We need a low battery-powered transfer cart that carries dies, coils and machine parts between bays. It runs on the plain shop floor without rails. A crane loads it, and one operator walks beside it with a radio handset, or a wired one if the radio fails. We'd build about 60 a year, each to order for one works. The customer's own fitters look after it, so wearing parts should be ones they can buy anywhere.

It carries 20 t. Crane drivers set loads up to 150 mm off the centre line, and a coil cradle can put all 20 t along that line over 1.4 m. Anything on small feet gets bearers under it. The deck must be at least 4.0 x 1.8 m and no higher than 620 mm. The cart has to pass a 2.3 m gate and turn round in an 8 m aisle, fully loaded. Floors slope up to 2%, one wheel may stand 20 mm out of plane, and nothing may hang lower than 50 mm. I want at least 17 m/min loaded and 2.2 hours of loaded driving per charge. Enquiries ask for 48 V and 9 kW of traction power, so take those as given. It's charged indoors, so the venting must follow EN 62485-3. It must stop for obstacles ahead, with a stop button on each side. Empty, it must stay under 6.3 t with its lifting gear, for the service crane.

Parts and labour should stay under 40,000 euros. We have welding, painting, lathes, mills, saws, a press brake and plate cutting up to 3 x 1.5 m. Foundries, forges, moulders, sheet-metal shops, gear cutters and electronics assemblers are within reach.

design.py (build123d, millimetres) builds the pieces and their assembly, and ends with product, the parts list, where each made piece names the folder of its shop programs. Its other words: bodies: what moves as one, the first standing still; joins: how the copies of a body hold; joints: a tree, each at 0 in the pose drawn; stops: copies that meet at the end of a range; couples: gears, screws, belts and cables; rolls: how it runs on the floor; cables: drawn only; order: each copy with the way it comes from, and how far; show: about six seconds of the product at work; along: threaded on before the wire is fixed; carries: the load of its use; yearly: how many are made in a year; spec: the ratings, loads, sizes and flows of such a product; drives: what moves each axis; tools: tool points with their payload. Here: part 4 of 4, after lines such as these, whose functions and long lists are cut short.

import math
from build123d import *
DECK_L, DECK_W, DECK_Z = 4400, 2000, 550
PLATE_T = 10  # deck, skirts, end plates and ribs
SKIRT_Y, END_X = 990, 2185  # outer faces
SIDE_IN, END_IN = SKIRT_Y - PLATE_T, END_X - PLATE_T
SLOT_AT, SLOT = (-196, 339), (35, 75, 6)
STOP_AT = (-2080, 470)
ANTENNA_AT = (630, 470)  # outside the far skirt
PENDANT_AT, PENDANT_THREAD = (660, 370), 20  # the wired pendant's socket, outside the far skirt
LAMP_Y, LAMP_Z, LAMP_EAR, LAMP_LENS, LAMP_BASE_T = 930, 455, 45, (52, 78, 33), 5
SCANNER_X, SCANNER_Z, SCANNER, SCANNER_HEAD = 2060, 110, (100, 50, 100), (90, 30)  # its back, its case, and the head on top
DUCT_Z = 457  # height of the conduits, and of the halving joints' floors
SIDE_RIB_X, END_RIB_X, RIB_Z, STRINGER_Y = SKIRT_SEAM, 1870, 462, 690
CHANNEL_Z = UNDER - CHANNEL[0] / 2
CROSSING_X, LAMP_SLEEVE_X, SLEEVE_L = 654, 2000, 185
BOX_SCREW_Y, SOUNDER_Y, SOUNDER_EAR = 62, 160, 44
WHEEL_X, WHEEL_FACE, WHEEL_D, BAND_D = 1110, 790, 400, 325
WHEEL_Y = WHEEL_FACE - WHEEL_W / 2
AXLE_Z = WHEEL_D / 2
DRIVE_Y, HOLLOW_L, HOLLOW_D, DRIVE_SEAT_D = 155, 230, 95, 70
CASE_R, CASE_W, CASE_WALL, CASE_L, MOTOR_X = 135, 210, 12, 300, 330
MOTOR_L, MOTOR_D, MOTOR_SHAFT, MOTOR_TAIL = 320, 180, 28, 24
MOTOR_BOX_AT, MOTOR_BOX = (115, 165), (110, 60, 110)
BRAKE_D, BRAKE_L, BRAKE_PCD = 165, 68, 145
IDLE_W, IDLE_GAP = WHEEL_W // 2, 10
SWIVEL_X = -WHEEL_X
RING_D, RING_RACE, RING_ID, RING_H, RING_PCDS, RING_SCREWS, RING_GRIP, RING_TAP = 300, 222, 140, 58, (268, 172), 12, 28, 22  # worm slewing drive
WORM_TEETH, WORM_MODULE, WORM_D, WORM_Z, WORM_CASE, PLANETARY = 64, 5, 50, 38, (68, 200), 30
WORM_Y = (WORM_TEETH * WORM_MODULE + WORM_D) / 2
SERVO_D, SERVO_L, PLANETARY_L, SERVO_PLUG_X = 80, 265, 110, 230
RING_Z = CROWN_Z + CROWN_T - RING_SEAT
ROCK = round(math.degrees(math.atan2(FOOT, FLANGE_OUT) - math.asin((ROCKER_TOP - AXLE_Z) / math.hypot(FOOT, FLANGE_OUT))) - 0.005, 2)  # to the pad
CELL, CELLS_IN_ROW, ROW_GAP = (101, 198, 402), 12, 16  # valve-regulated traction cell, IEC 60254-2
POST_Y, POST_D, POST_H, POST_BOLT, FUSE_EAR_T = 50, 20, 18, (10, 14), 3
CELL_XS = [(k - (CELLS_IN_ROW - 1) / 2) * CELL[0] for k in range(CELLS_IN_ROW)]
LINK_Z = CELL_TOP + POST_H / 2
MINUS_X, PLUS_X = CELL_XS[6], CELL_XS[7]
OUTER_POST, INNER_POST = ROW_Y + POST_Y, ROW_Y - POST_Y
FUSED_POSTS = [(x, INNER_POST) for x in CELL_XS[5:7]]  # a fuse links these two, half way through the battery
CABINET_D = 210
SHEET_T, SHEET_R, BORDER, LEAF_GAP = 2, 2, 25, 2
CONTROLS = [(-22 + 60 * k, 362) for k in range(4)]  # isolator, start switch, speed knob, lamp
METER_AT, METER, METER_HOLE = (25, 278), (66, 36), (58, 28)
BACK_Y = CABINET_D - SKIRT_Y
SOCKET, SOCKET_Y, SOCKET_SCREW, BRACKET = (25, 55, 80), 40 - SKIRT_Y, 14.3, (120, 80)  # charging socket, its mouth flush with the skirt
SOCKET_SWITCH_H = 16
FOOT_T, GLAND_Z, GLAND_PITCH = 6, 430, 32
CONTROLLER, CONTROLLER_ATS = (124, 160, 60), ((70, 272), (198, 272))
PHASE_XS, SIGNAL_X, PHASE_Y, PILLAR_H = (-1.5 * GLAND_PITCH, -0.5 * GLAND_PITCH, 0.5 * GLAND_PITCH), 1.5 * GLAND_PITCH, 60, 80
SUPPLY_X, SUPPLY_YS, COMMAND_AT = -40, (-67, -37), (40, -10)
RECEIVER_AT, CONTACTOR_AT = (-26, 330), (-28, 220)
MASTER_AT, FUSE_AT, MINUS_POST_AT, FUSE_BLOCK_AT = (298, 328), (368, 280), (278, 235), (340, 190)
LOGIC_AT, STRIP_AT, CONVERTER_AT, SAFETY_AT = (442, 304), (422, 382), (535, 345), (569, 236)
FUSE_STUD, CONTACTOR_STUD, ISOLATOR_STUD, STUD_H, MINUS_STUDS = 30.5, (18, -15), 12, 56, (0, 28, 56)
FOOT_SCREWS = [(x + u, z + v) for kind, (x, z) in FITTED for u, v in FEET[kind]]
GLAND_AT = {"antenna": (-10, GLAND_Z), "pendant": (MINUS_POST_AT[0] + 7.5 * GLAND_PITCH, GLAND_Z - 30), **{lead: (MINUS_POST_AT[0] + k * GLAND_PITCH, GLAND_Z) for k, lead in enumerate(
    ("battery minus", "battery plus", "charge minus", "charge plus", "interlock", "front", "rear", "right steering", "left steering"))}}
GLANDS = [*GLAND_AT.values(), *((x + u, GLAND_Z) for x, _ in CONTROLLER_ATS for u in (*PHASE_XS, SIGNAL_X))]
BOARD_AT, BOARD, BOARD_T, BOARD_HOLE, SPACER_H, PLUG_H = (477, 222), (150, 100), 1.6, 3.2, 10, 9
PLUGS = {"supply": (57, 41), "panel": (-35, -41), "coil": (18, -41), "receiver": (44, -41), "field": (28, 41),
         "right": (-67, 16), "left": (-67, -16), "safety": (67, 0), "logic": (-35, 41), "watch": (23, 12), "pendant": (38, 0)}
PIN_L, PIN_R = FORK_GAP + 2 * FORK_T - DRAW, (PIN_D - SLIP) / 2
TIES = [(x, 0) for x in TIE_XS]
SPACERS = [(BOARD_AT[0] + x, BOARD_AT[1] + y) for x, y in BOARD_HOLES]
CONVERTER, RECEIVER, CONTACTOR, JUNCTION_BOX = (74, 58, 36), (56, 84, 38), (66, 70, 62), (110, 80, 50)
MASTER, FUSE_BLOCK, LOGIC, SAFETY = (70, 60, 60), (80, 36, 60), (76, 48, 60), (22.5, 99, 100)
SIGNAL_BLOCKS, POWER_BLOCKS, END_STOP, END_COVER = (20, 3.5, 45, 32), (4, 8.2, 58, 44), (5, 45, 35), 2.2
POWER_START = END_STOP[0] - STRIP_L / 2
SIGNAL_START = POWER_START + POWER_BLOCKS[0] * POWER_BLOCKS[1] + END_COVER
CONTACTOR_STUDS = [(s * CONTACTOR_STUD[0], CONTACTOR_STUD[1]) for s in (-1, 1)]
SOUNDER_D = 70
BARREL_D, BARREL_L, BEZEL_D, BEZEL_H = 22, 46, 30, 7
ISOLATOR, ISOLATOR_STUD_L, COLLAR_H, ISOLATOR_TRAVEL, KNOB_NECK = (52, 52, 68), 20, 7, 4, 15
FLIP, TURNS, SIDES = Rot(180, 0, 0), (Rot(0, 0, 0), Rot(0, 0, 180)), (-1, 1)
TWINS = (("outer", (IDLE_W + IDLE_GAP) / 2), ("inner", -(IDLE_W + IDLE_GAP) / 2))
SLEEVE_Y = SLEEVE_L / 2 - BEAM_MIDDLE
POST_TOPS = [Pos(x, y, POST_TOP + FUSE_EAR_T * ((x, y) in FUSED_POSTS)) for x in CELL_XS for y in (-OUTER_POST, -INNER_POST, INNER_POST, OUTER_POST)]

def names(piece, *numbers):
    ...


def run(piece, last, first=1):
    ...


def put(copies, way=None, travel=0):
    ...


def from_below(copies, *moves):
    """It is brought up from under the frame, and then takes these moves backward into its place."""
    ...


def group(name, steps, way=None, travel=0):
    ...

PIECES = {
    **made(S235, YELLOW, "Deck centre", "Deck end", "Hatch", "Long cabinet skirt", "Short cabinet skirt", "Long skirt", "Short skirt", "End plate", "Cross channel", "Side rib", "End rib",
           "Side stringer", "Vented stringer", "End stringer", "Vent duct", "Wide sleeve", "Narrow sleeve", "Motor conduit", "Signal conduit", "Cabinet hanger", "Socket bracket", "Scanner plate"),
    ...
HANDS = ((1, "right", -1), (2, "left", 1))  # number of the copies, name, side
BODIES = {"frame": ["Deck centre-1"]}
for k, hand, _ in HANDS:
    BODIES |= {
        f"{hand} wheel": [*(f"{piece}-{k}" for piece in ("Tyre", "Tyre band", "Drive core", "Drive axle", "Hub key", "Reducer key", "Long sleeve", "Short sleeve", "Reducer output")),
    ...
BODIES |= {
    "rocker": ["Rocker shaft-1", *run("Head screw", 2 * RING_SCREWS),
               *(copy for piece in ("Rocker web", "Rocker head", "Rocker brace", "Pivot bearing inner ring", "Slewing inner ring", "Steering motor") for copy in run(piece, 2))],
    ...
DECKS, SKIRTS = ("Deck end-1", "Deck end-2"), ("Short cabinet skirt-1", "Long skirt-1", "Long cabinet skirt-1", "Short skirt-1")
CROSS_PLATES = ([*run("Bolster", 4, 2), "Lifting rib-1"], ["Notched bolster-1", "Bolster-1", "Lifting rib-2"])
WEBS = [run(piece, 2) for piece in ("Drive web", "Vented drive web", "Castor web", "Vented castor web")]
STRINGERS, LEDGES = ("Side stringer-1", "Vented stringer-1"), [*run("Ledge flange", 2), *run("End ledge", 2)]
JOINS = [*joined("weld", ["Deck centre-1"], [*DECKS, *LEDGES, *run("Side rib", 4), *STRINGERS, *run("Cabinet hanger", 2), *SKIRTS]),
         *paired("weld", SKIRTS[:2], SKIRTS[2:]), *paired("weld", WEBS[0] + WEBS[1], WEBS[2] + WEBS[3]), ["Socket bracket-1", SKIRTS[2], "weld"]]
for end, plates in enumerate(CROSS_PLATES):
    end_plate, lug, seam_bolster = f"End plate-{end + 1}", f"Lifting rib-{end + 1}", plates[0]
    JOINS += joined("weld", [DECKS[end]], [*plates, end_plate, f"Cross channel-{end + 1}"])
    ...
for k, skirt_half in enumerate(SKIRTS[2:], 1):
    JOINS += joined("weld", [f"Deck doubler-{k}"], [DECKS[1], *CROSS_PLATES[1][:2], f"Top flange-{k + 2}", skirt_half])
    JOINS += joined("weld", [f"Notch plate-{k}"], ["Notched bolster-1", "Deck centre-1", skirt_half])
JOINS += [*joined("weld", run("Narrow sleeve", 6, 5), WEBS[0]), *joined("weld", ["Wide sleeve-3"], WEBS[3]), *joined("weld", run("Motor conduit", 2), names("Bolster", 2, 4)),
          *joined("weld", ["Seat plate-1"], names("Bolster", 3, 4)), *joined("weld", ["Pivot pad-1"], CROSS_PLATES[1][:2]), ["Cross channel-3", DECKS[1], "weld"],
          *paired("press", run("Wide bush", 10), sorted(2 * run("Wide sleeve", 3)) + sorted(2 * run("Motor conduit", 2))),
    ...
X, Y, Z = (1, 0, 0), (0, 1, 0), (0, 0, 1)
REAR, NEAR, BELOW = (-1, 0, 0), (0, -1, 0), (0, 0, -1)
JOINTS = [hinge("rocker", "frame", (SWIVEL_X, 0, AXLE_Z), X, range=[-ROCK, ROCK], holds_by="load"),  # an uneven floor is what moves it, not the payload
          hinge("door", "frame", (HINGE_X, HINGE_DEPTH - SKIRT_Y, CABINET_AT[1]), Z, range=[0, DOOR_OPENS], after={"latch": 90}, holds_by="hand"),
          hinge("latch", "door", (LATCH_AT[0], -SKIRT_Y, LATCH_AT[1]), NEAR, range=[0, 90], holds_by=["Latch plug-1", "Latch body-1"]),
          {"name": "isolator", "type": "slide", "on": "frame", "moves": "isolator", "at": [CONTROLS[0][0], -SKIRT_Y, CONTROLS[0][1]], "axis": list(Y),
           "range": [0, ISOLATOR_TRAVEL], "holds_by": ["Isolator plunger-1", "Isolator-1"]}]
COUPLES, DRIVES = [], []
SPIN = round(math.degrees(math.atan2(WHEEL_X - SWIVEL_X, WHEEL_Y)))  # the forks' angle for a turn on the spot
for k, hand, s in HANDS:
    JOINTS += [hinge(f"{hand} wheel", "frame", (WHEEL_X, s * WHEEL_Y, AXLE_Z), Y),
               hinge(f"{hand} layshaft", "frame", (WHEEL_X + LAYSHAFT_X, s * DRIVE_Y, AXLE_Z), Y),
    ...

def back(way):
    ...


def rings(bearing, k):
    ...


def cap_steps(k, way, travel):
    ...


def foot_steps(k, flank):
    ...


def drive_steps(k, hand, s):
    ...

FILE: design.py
def castor_steps(k, hand, s):
    out, inward, screws = (0, s, 0), (0, -s, 0), (RING_SCREWS * k, RING_SCREWS * (k - 1) + 1)
    bearing = lambda n, way: put(rings("Ball bearing", n), way, 40)
    idler = lambda n: group(f"idler {n}", [put(f"Idle core-{n}"), put([f"Castor tyre-{n}", f"Castor tyre band-{n}"], out, IDLE_W + 20),
                                           bearing(2 * n - 1, out), put(f"Spacer-{n}", inward, IDLE_W - 20), bearing(2 * n, inward)], inward, 20)
    return [put([*rings("Slewing", k), f"Steering worm-{k}", f"Steering motor-{k}"], BELOW, 450), put(run("Head screw", *screws), BELOW, 100),
            *group(f"{hand} fork", [put(f"Fork crown-{k}"), put(run("Fork leg", 2 * k, 2 * k - 1), BELOW, 30)], BELOW, 400), put(run("Crown screw", *screws), BELOW, 70),
            # the twin wheels and their rings are lifted in on a short mandrel, which the pin pushes out
            *group(f"{hand} twin", [put(f"Gap ring-{3 * k - 2}"), *idler(2 * k - 1), put(f"Gap ring-{3 * k - 1}", inward, 20), *idler(2 * k), put(f"Gap ring-{3 * k}", inward, 20)], BELOW, 350),
            put(f"Castor pin-{k}", out, PIN_L + 20), *cap_steps(k + 4, inward, 20)]


def end_steps(k, way, side):
    return [put(f"Junction box-{k}", way, 30), put(run("Box screw", 2 * k, 2 * k - 1), way, 20),
            *(put([f"Lamp base-{n}", f"Lamp lens-{n}"], way, 30) for n in (2 * k - 1, 2 * k)), put(run("Lamp screw", 4 * k, 4 * k - 3), way, 20),
            put(f"Scanner-{k}", way, 130), put(run("Scanner screw", 4 * k, 4 * k - 3), way, 130),
            put([f"Stop button-{3 - k}", f"Stop head-{3 - k}"], side, 60), put(f"Barrel nut-{7 - k}", back(side), 50)]


FRAME_STEPS = [  # welded face down, so that each plate comes from the underside
    put("Deck centre-1"), put("Deck end-1", X, 30), put("Deck end-2", REAR, 30), put(run("Ledge flange", 2), BELOW, 40), put(run("Top flange", 4), BELOW, 40), put(run("End ledge", 2), BELOW, 40),
    put(run("Deck doubler", 2), BELOW, 40), put([*CROSS_PLATES[0], *CROSS_PLATES[1]], BELOW, 50), put(run("Notch plate", 2), BELOW, 180), put(WEBS[0] + WEBS[1], BELOW, 160), put(WEBS[2] + WEBS[3], BELOW, 160),
    put([*run("Wide sleeve", 2), *names("Narrow sleeve", 1, 3, 5, 6)], NEAR, 200), put(["Wide sleeve-3", *names("Narrow sleeve", 2, 4)], Y, 200),
    put([*run("Cross channel", 3), *run("Side rib", 4), *run("End rib", 4)], BELOW, 360), put([*STRINGERS, *run("End stringer", 4), *run("Cabinet hanger", 2)], BELOW, 100), put(run("Vent duct", 2), Y, 780),
    put([*run("Motor conduit", 2), "Signal conduit-1"], REAR, 1200), put("Signal conduit-2", REAR, 1200),
    put([*run("End flange", 4), *run("Belly flange", 2)], BELOW, 60), put([*run("Closer", 2), "Seat plate-1", "Pivot pad-1"], BELOW, 220),
    put(SKIRTS[2], NEAR, 30), put(SKIRTS[0], NEAR, 30), put(SKIRTS[1], Y, 30), put(SKIRTS[3], Y, 30), put("Socket bracket-1", Y, 30),
    put("End plate-1", X, 30), put("End plate-2", REAR, 30), put(run("Scanner plate", 2), BELOW, 40)]
CABINET_STEPS = [
    put("Cabinet shell-1"), put("Rebate-1", Y, 260),
    *(put([f"Hinge arm-{k}", f"Hinge leaf-{k}"], Y, 260) for k in (1, 2)),
    *(step for k in (1, 2) for step in group(f"cabinet side {k}", [put(f"Cabinet side-{k}"), put(run("Clinch nut", 3 * k, 3 * k - 2), NEAR, 10)], Y, 260)),
    *group("door", [put("Door-1"), put(run("Door rib", 2), Y, 15)], NEAR, 30),
    *group("panel", [put("Control panel-1"), put(run("Weld stud", 4), Y, 10)], NEAR, 30), put(run("Stud nut", 4), Y, 15),
    put(["Latch body-1", "Latch plug-1"], NEAR, 30), put("Barrel nut-1", Y, 30), put("Latch cam-1", Y, 30), put("Cam screw-1", Y, 20),
    put(["Isolator-1", "Isolator plunger-1"], Y, 40), put("Isolator collar-1", NEAR, 30), put("Isolator knob-1", NEAR, 20),
    put(["Start switch-1", "Start knob-1"], NEAR, 60), put(["Speed knob-1", "Pilot lamp-1"], NEAR, 60), put(run("Barrel nut", 4, 2), Y, 50), put(["Meter-1", "Meter glass-1"], NEAR, 40),
    *group("backplate", [put("Backplate-1"), put(run("Gland", len(GLANDS)), Y, 20),
                         put([*run("Controller", 2), "Converter-1", "Receiver-1", "Master switch-1", "Fuse-1", "Fuse block-1", "Contactor-1", "Motion controller-1", "Safety relay-1",
                              "Terminal strip-1", "Minus post-1", *run("Board spacer", len(SPACERS))], NEAR, 20),
                         put(run("Unit screw", len(FOOT_SCREWS)), NEAR, 20), put("Relay board-1", NEAR, 30), put(run("Board screw", len(SPACERS)), NEAR, 15)], Y, 100),
    put(run("Back screw", 6), Y, 25)]
ORDER = [
    *group("frame", FRAME_STEPS),  # then blasted and painted, and set on trestles
    from_below("Wide bush-1", (0, 60, 0), (-150, 0, 0)), from_below("Wide bush-3", (0, 60, 0), (150, 0, 0)), from_below("Wide bush-5", (0, -60, 0), (150, 0, 0)),
    from_below(names("Wide bush", 2, 4), (0, -100, 0)), from_below("Wide bush-6", (0, 100, 0)), from_below(names("Wide bush", 8, 10), (120, 0, 0)),
    from_below(names("Narrow bush", 1, 4, 5, 8, 9, 11), (0, 60, 0)), from_below(names("Narrow bush", 2, 3, 6, 7, 10, 12), (0, -60, 0)),
    from_below([*names("Wide bush", 7, 9), "Signal bush-1"], (-150, 0, 0)), from_below("Signal bush-2", (150, 0, 0)),
    *(step for k in (1, 2) for step in group(f"hanger {k}", [put(f"Hanger rod-{k}"), put(f"Hanger lock nut-{k + 2}", Z, 90), put(f"Hanger nut-{k}", Z, 60)], BELOW, 250)),
    put(run("Buffer plate", 2), BELOW, 150), put(run("Rubber buffer", 2), BELOW, 150),
    *(step for hand in HANDS for step in drive_steps(*hand)), put(run("Foot washer", 8), BELOW, 20), put(run("Foot bolt", 8), BELOW, 80),
    put(run("Rubber buffer", 4, 3), BELOW, 90), put(run("Buffer plate", 4, 3), BELOW, 60), put(run("Hanger lock nut", 2), BELOW, 50),
    *group("rocking beam", [put("Rocker shaft-1"), put("Rocker web-1", X, 120), put("Rocker web-2", REAR, 120), put(run("Rocker head", 2), Z, 40),
                            put(run("Rocker brace", 2), Z, 280),
                            *(step for hand in HANDS for step in castor_steps(*hand)),
                            *(step for k, way, flank in ((1, X, Y), (2, REAR, NEAR)) for step in (
                                put(rings("Pivot bearing", k), way, 70), *group(f"pivot {k}", [put(f"Pivot block-{k}"), *foot_steps(k + 4, flank)], way, 80)))], BELOW, 550),
    put(run("Foot washer", 12, 9), BELOW, 20), put(run("Foot bolt", 12, 9), BELOW, 80),
    put(["Antenna-1", "Pendant socket-1"], Y, 20), put("Radio plug-1", Y, 20),
    put("Charging socket-1", Y, 100), put(run("Socket screw", 2), X, 45), put("Sounder-1", X, 30), from_below(run("Box screw", 6, 5), (70, 0, 0)), *end_steps(1, X, Y), *end_steps(2, REAR, NEAR),
    *group("cabinet", CABINET_STEPS, NEAR, 400), put(run("Cabinet washer", 4), Y, 25), put(run("Cabinet bolt", 4), Y, 25),
    *group("tray", [put("Battery tray-1"), put(["Row divider-1", *run("Tray side", 2)], Z, 130), put(run("Tray end", 2), Z, 420)], BELOW, 450), put(run("Tray washer", 8), BELOW, 20), put(run("Tray bolt", 8), BELOW, 40),
    *(put(run("Cell", 2 * CELLS_IN_ROW)[k::2], Z, 500) for k in (0, 1)), put(run("Packer", 4), Z, 500), put("Clamp bar-1", Z, 90),
    *(put(run(f"Clamp {part}", len(TIES)), Z, 90) for part in ("sleeve", "washer", "bolt")), put("Battery fuse-1", Z, 90), put(run("Post bolt", len(POST_TOPS)), Z, 90),
    *group("hatch", [put("Hatch-1"), put("Hatch doubler-1", BELOW, 30), put("Hatch seal-1", BELOW, 30)], Z, 50), put(run("Eye plug", 2), Z, 20), put(run("Lifting plug", 4), Z, 50)]


# ---------------------------------------------------------------- cables
# 48 V rail: 24 cells, 400 Ah, 210 A at full load, with a 400 A fuse half way through them. Both leads, 50 mm2, end on the two-pole master switch.
#   Plus runs on by the 250 A fuse, the isolator and the contactor to both controllers; minus by the post, where every load has a return of its own.
#   Fuse block: from the isolator, 63 A for the charging socket (16 mm2, 50 A) and 10 A for converter and gauge, which are wired straight to block and post;
#   from the contactor, 30 A for each steering servo (20 A, 40 at peak). Each of the servos' four 6 mm2 cores has its own 41 A terminal, and its own wire to its fuse or to the post.
#   The strip's twenty small terminals carry only 24 V and signals: two each for plus, minus, warning, CAN high and CAN low, one for each scanner's relays, four for each stop channel.
# 24 V rail: the converter, 10 A, to the relay board. One fuse there feeds the brakes; the other the contactor's coil, receiver or pendant, motion controller, safety relay, panel and both junction boxes.
# Motors: each from its own controller by three 25 mm2 cores (105 A, 190 A peak). Its Hall sensors and its brake (24 V 2.1 A) take that controller's eight-core cable.
# Steering: the motion controller takes speed and curve by CAN from the receiver or the wired pendant, and the top speed from the panel's knob. It gives each motor controller
#   a direction and a speed of its own, by the board, and each servo its angle, by the CAN pair in that servo's cable, so that all wheels roll about one point.
# Stop: two channels run through both skirt buttons, the charging socket's switch and the pendant's socket to the safety relay, whose three contacts cut the contactor,
#   the controllers' enable and the brakes' supply. The start switch resets it only if the contactor has opened. The charger's plug, or a broken wire, opens the channels.
#   The red isolator breaks the 48 V rail itself and, by its auxiliary contact, the safety relay's supply.
# Radio or pendant: the plug in the pendant's socket chooses. The radio plug feeds the receiver (pins 7-8) and leads both channels through its stop relay (1-2, 4-5).
#   The pendant's plug leaves the receiver dead, and leads them through the pendant's own stop button (1-3, 4-6); its start button is on 12-13. With no plug the cart stays stopped.
# Scanners: while its field is clear, each holds two guided relays in its end's junction box, one by each output, and checks their break contacts. Their make contacts, in series,
#   hold that end's permit relay on the board, and the commands toward that end pass only through that relay's make contacts.
#   The motion controller reads both ends' relays too, and holds the run relay, whose make contact gives both drives their enable; if either wheel is sent toward an obstacle,
#   it lets go until the handset is back at rest. So a dead scanner, wire, coil or contact stops the cart. It reads all these contacts back, and won't run on one that has stuck.
#   Lamps and sounder hang on the board's warning relay.
# The radio handset, the pendant and the charger stay off the cart, and the ties that hold the cables to the ribs aren't drawn
def cable(d, colour, *corners, rocking=0):
    """A cable along straights through the corners, each bent at 3.5 diameters. It lies on the frame, but for so many last points that rock with the beam."""
    points = [Vector(c) for c in corners]
    ways = [(b - a).normalized() for a, b in zip(points, points[1:])]
    path = [(points[0], ways[0])]
    for corner, before, after in zip(points[1:], ways, ways[1:]):
        reach = 3.5 * d * math.tan(math.radians(before.get_angle(after)) / 2)
        path += [(corner - before * reach, before), (corner + after * reach, after)]
    path.append((points[-1], ways[-1]))
    bodies = ["frame"] * (len(path) - rocking) + ["rocker"] * rocking
    return {"d": d, "finish": f"{colour} rubber", "through": [[body, [round(c, 1) for c in p], [round(c, 3) for c in way]] for body, (p, way) in zip(bodies, path)]}


def inside(at, height, dx=0, dz=0):
    """A point in the cabinet, that high over the backplate."""
    return at[0] + dx, BACK_Y - height, at[1] + dz


def jumper(d, colour, start, end, height):
    """A wire that leaves both terminals square to the backplate."""
    return cable(d, colour, start, (start[0], BACK_Y - height, start[2]), (end[0], BACK_Y - height, end[2]), end)


def plug(name, dx=0):
    return inside(BOARD_AT, SPACER_H + BOARD_T + PLUG_H, PLUGS[name][0] + dx, PLUGS[name][1])


def from_gland(x, end):
    """The corners from a gland to the side of a terminal below it."""
    return [(x, end[1], GLAND_Z), end]


def turned(point):
    return -point[0], -point[1], point[2]


def to_gland(lead, terminal, height):
    """The corners from a terminal that looks at the door, over the units, to the mouth of a gland."""
    return [terminal, (terminal[0], BACK_Y - height, terminal[2]), inside(GLAND_AT[lead], height)]


def forward_lane(gland_x, n, x, z):
    """The corners from a gland, down under the side rib and along lane n, into the front wide sleeve."""
    y = FORWARD_LANE[0] - n * BUNDLE
    return [(gland_x, BEHIND_GLANDS, GLAND_Z), (gland_x, y, FORWARD_LANE[1]), (x, y, FORWARD_LANE[1]), (x, BEAM_FACE - 60, z)]


def rear_lane(lead, x):
    """The corners from a gland, down behind the cabinet and rearward as far as x."""
    (gland_x, gland_z), z = GLAND_AT[lead], FORWARD_LANE[1] - REAR_LANES.index(lead) * (BUNDLE + 3)
    return [(gland_x, BEHIND_GLANDS, gland_z), (gland_x, BEHIND_GLANDS, z), (x, BEHIND_GLANDS, z)]


def strip_top(way, row):
    return inside(STRIP_AT, SIGNAL_BLOCKS[3], SIGNAL_START + SIGNAL_BLOCKS[1] * (way + 0.5), 14 * row)


def power_top(way, row):
    return inside(STRIP_AT, POWER_BLOCKS[3], POWER_START + POWER_BLOCKS[1] * (way + 0.5), 18 * row)


def minus_top(stud, dx=0, dz=0):
    return inside(MINUS_POST_AT, STUD_H, MINUS_STUDS[stud] + dx, dz)


def block_top(way, row):
    return inside(FUSE_BLOCK_AT, FUSE_BLOCK[2], 20 * way - 30, 10 * row)


MAIN_D, SERVO_LEAD_D, CORE_LEAD_D, CHARGE_D, MULTI_D, SIGNAL_D, LEAD_D, WIRE_D = 13, 12, 10, 9, 8, 6, 5, 3
BUNDLE, BEAM_FACE, LUG_H, LOW_H, ISOLATOR_H = 12, SLEEVE_Y - SLEEVE_L, STUD_H - 6, STUD_H - 20, CABINET_D - SHEET_T - ISOLATOR[2] - ISOLATOR_STUD_L + 8
BEHIND_GLANDS, FORWARD_LANE, LOOP_Z = -705, (-580, 345), 320
REAR_LANES = ["antenna", "charge minus", "charge plus", "interlock", "rear", "right steering", "pendant", "left steering"]
GLAND_X = {lead: x for lead, (x, _) in GLAND_AT.items()}
CABLES = []
for k in range(CELLS_IN_ROW - 1):  # the links that put the cells in series; the leads take the place of one, and the fuse of another
    for y in (s * (INNER_POST if k % 2 else OUTER_POST) for s in SIDES):
        if (CELL_XS[k], y) not in ((MINUS_X, -OUTER_POST), FUSED_POSTS[0]):
            CABLES.append(cable(MAIN_D, "black", (CELL_XS[k] + POST_D / 2, y, LINK_Z), (CELL_XS[k + 1] - POST_D / 2, y, LINK_Z)))
CABLES += [cable(MAIN_D, "black", (x, POST_D / 2 - INNER_POST, LINK_Z), (x, INNER_POST - POST_D / 2, LINK_Z)) for x in (CELL_XS[0], CELL_XS[-1])]
for x, colour, gland_x in ((PLUS_X, "red", GLAND_X["battery plus"]), (MINUS_X, "black", GLAND_X["battery minus"])):
    CABLES.append(cable(MAIN_D, colour, (x, -OUTER_POST - POST_D / 2, LINK_Z), (x, BEAM_FACE - 50, LINK_Z), (x, BEAM_FACE - 160, GLAND_Z + 6), (gland_x, BEHIND_GLANDS + 5, GLAND_Z),
                        *from_gland(gland_x, inside((gland_x, MASTER_AT[1] + MASTER[1] / 2), LUG_H))))

SUPPLY = [[inside(at, PILLAR_H - 8, SUPPLY_X, y) for at in CONTROLLER_ATS] for y in SUPPLY_YS]  # plus, minus
ISOLATOR_IN, ISOLATOR_OUT = (inside(CONTROLS[0], ISOLATOR_H, s * ISOLATOR_STUD, -6) for s in (1, -1))
FUSE_IN, MINUS_IN = inside(FUSE_AT, LUG_H, -8, FUSE_STUD), inside(MINUS_POST_AT, LUG_H, 0, 8)
CABLES += [cable(MAIN_D, "red", (MASTER_AT[0] + MASTER[0] / 2, *FUSE_IN[1:]), FUSE_IN),
           cable(MAIN_D, "black", (*MINUS_IN[:2], MASTER_AT[1] - MASTER[1] / 2), MINUS_IN),
           cable(MAIN_D, "red", *(inside(FUSE_AT, h, 0, -FUSE_STUD) for h in (STUD_H, ISOLATOR_H)), (*ISOLATOR_IN[:2], FUSE_AT[1] - FUSE_STUD), ISOLATOR_IN),
           cable(MAIN_D, "red", *(inside(CONTACTOR_AT, h, *CONTACTOR_STUDS[0]) for h in (PILLAR_H, ISOLATOR_H)), ISOLATOR_OUT),
           *(cable(MAIN_D, colour, Vector(a) + (8, 0, 0), Vector(b) - (8, 0, 0)) for colour, a, b in (
               ("red", inside(CONTACTOR_AT, PILLAR_H - 8, *CONTACTOR_STUDS[1]), SUPPLY[0][0]), ("red", *SUPPLY[0]), ("black", *SUPPLY[1]))),
           jumper(MAIN_D, "black", minus_top(0), inside(CONTROLLER_ATS[1], PILLAR_H, SUPPLY_X, SUPPLY_YS[1]), ISOLATOR_H),
           jumper(CHARGE_D, "red", inside(CONTACTOR_AT, PILLAR_H, CONTACTOR_STUDS[0][0], CONTACTOR_STUD[1] - 5), block_top(3, -1), 134),
           jumper(CHARGE_D, "red", inside(CONTROLLER_ATS[1], PILLAR_H, SUPPLY_X, SUPPLY_YS[0]), block_top(0, -1), 118)]

CHARGE_LEADS = {  # diameter, colour, place on the socket's back, corners in the cabinet
    "charge minus": (CHARGE_D, "black", (0, SOCKET_SCREW), [inside(MINUS_POST_AT, LOW_H, MINUS_STUDS[2], 8), *(inside((GLAND_X["charge minus"], z), LOW_H) for z in (FUSE_AT[1], GLAND_Z))]),
    "charge plus": (CHARGE_D, "red", (0, -SOCKET_SCREW), to_gland("charge plus", block_top(3, 1), 160)),
    "interlock": (SIGNAL_D, "grey", (8, (SOCKET[1] + SOCKET_SWITCH_H) / 2), to_gland("interlock", strip_top(8, 1), 56))}
for lead, (d, colour, (dx, dz), corners) in CHARGE_LEADS.items():
    x, z = SLOT_AT[0] + dx, SLOT_AT[1] + dz
    CABLES.append(cable(d, colour, *corners, *rear_lane(lead, x), (x, BACK_Y - 50, z), (x, SOCKET_Y + SOCKET[2] / 2, z)))

for (k, hand, s), at in zip(HANDS, CONTROLLER_ATS):
    box_x, box_z = WHEEL_X + MOTOR_X + MOTOR_BOX_AT[1] - MOTOR_BOX[2] / 2, AXLE_Z + MOTOR_BOX_AT[0]
    cores = [(CORE_LEAD_D, "orange", u, (n - 1) * BUNDLE, (1 - n) * BUNDLE, s * BUNDLE) for n, u in enumerate(PHASE_XS)] + [(MULTI_D, "grey", SIGNAL_X, -s * BUNDLE, 0, 0)]
    for n, (d, colour, u, dx, dy, dz) in enumerate(cores, len(cores) * (k - 1)):
        x, y, terminal = CROSSING_X + dx, s * DRIVE_Y + dy, inside(at, PILLAR_H - 10, u, PHASE_Y + 8)
        CABLES.append(cable(d, colour, *from_gland(terminal[0], terminal)[::-1], *forward_lane(terminal[0], n, x, DUCT_Z + dz), (x, y, DUCT_Z + dz),
                            (box_x - 170, y, DUCT_Z + dz), (box_x - 50, y, box_z + dz), (box_x, y, box_z + dz)))
    brake_x, y = WHEEL_X + MOTOR_X + MOTOR_L + BRAKE_L - 14, s * DRIVE_Y + 30
    CABLES.append(cable(LEAD_D, "grey", (box_x + MOTOR_BOX[2], y, box_z + 10), (brake_x, y, box_z + 10), (brake_x, y, AXLE_Z + math.sqrt(BRAKE_D ** 2 / 4 - 30 ** 2))))
    CABLES.append(jumper(SIGNAL_D, "grey", plug(hand), inside(at, PILLAR_H, *COMMAND_AT), 110 - 5 * s))

    # Each servo's cable hangs in a loop under its plug, which rises and falls 18 with the beam; the left one crosses both beams in their rear sleeves.
    lead, plug_x, y, x = f"{hand} steering", SWIVEL_X + WORM_CASE[1] / 2 + SERVO_PLUG_X, s * (WHEEL_Y + WORM_Y), BUNDLE - CROSSING_X
    way = [*rear_lane(lead, x), (x, BEAM_FACE - 60, DUCT_Z - BUNDLE / 2), (x, 60 - BEAM_FACE, DUCT_Z - BUNDLE / 2), (x + 50, y, LOOP_Z)] if s > 0 else [*rear_lane(lead, x + 150), (x + 50, y, LOOP_Z)]
    CABLES.append(cable(SERVO_LEAD_D, "orange", *to_gland(lead, power_top(1.5 - s, 1), 108 + 7 * s), *way, (plug_x, y, LOOP_Z), (plug_x, y, RING_Z + WORM_Z - SERVO_D / 2 - 20), rocking=3))
    CABLES += [jumper(SIGNAL_D, "red", block_top(2 - k, 1), power_top(2 - s, -1), 94 + 4 * s),
               jumper(SIGNAL_D, "black", minus_top(1, -4 * s), power_top(1 - s, -1), 80)]

COAX_X, COAX_Z, PENDANT_X, PENDANT_Z = BUNDLE - CROSSING_X, DUCT_Z + BUNDLE / 2, -PENDANT_AT[0], DUCT_Z - BUNDLE
CABLES += [cable(MULTI_D, "grey", *to_gland("front", strip_top(1, 0), 76), *forward_lane(GLAND_X["front"], 8, CROSSING_X, DUCT_Z), (CROSSING_X, 0, DUCT_Z), (END_RIB_X, 0, DUCT_Z)),
           cable(MULTI_D, "grey", *to_gland("rear", strip_top(10, 0), 76), *rear_lane("rear", -CROSSING_X), (-CROSSING_X, BEAM_FACE - 60, DUCT_Z), (-CROSSING_X, 0, DUCT_Z), (-END_RIB_X, 0, DUCT_Z)),
           cable(SIGNAL_D, "black", *from_gland(GLAND_X["antenna"], inside((GLAND_X["antenna"], RECEIVER_AT[1] + RECEIVER[1] / 2), 22))[::-1], *rear_lane("antenna", COAX_X),
                 (COAX_X, BEAM_FACE - 60, COAX_Z), (COAX_X, 60 - BEAM_FACE, COAX_Z), (COAX_X, STRINGER_Y, RIB_Z - 30), (-ANTENNA_AT[0], SIDE_IN - 80, ANTENNA_AT[1]), (-ANTENNA_AT[0], SIDE_IN, ANTENNA_AT[1])),
           cable(CORE_LEAD_D, "grey", *to_gland("pendant", plug("pendant"), 100), *rear_lane("pendant", PENDANT_X), (PENDANT_X, BEAM_FACE - 60, PENDANT_Z), (PENDANT_X, 60 - BEAM_FACE, PENDANT_Z),
                 (PENDANT_X, STRINGER_Y, PENDANT_AT[1]), (PENDANT_X, SIDE_IN, PENDANT_AT[1])),
           jumper(MULTI_D, "grey", plug("field"), strip_top(17, -1), 90),
           jumper(MULTI_D, "grey", plug("safety"), inside(SAFETY_AT, SAFETY[2], 0, 38), 130),
           jumper(MULTI_D, "grey", plug("logic"), inside(LOGIC_AT, LOGIC[2], -28, 14), 90),
           jumper(LEAD_D, "grey", plug("watch"), inside(LOGIC_AT, LOGIC[2], 10, -14), 80),
           jumper(LEAD_D, "grey", inside(LOGIC_AT, LOGIC[2], -10, 14), strip_top(6, -1), 80),
           *(jumper(WIRE_D, colour, start, inside(CONVERTER_AT, CONVERTER[2], -25, dz), high) for colour, start, dz, high in (("red", block_top(2, 1), 15, 140), ("black", minus_top(2), 20, 146))),
           *(jumper(WIRE_D, colour, inside(CONVERTER_AT, CONVERTER[2], dx, -20), plug("supply", dx), 56) for dx, colour in ((-2.5, "red"), (2.5, "black"))),
           jumper(LEAD_D, "grey", plug("coil"), inside(CONTACTOR_AT, CONTACTOR[2], 0, 22), 90),
           jumper(SIGNAL_D, "grey", plug("receiver"), inside(RECEIVER_AT, RECEIVER[2], 2, -25), 154),
           cable(LEAD_D, "grey", inside(CONTROLS[0], CABINET_D - BARREL_L + 8, ISOLATOR[0] / 2), inside(CONTROLS[1], CABINET_D - BARREL_L + 8, -9)),
           *(jumper(LEAD_D, "grey", inside(at, CABINET_D - BARREL_L), plug("panel", 12 * (n - 1)), 140 + 3 * n) for n, at in enumerate(CONTROLS[1:])),
           jumper(LEAD_D, "grey", inside(METER_AT, CABINET_D - 30), inside(CONVERTER_AT, CONVERTER[2], -30, 24), 152)]

BOX_FACE = END_RIB_X + JUNCTION_BOX[2]
END_LEADS = [[(BOX_FACE, 0, CHANNEL_Z), (SCANNER_X - 70, 0, CHANNEL_Z), (SCANNER_X - 70, 0, SCANNER_Z), (SCANNER_X - PLATE_T - 4, 0, SCANNER_Z)],
             *([(BOX_FACE, s * 35, LAMP_Z), (LAMP_SLEEVE_X + 4, s * 35, LAMP_Z), (LAMP_SLEEVE_X + 4, s * LAMP_Y, LAMP_Z), (END_IN - 4, s * LAMP_Y, LAMP_Z)] for s in SIDES),
             [(BOX_FACE, 45, LAMP_Z), (LAMP_SLEEVE_X - 4, 45, LAMP_Z), (LAMP_SLEEVE_X - 4, STRINGER_Y + 50, LAMP_Z), (-STOP_AT[0], SKIRT_Y - 100, STOP_AT[1]), (-STOP_AT[0], SKIRT_Y - BARREL_L, STOP_AT[1])]]
CABLES += [cable(LEAD_D, "black", *corners) for lead in END_LEADS for corners in (lead, map(turned, lead))]
CABLES += [cable(LEAD_D, "black", (END_RIB_X + 25, JUNCTION_BOX[0] / 2, CHANNEL_Z + 20), (END_RIB_X + 25, SOUNDER_Y - math.sqrt(SOUNDER_D ** 2 / 4 - 20 ** 2), CHANNEL_Z + 20))]

PAYLOAD_KG = 20000

product = {
    "name": "Battery transfer cart, 20 t",
    "yearly": 60,
    "pieces": PIECES,
    "bodies": BODIES,
    "joins": JOINS,
    "joints": JOINTS,
    "stops": [{"joint": "rocker", "at": s * ROCK, "between": ["Rocker web-1", "Pivot pad-1"]} for s in SIDES],
    "couples": COUPLES,
    "drives": DRIVES,
    "tools": [{"on": "Hatch-1", "at": [0, 0, DECK_Z], "payload_kg": PAYLOAD_KG}],
    "rolls": {"along": [1, 0, 0], "wheels": [*([f"{hand} wheel", f"Tyre-{k}"] for k, hand, _ in HANDS),
                                             *([f"{hand} {twin} idler", f"Castor tyre-{n}"] for k, hand, _ in HANDS for n, (twin, _) in enumerate(TWINS, 2 * k - 1))]},
    "carries": [{"on": ["Deck centre-1", "Hatch-1", *DECKS], "newtons": PAYLOAD_KG * 9.81}],
    "cables": CABLES,
    "order": ORDER,
    "show": [{"light": True, "seconds": 0.2},
             {"move": {"roll": 700}, "seconds": 2.1},
             {"move": {"right fork": -SPIN, "left fork": SPIN}, "seconds": 1.2},
             {"move": {"right fork": 0, "left fork": 0}, "seconds": 1.2},
             {"move": {"roll": 0}, "seconds": 2.1}],
    "spec": {"size": [None, None, DECK_Z], "grams": 5500000,
             "volts": 48, "watts": 9000, "run_hours": 2.2,
             "loads": [{"on": "Hatch-1", "newtons": PAYLOAD_KG * 9.81, "way": [0, 0, -1]}]},  # all of the payload on the hatch alone
}
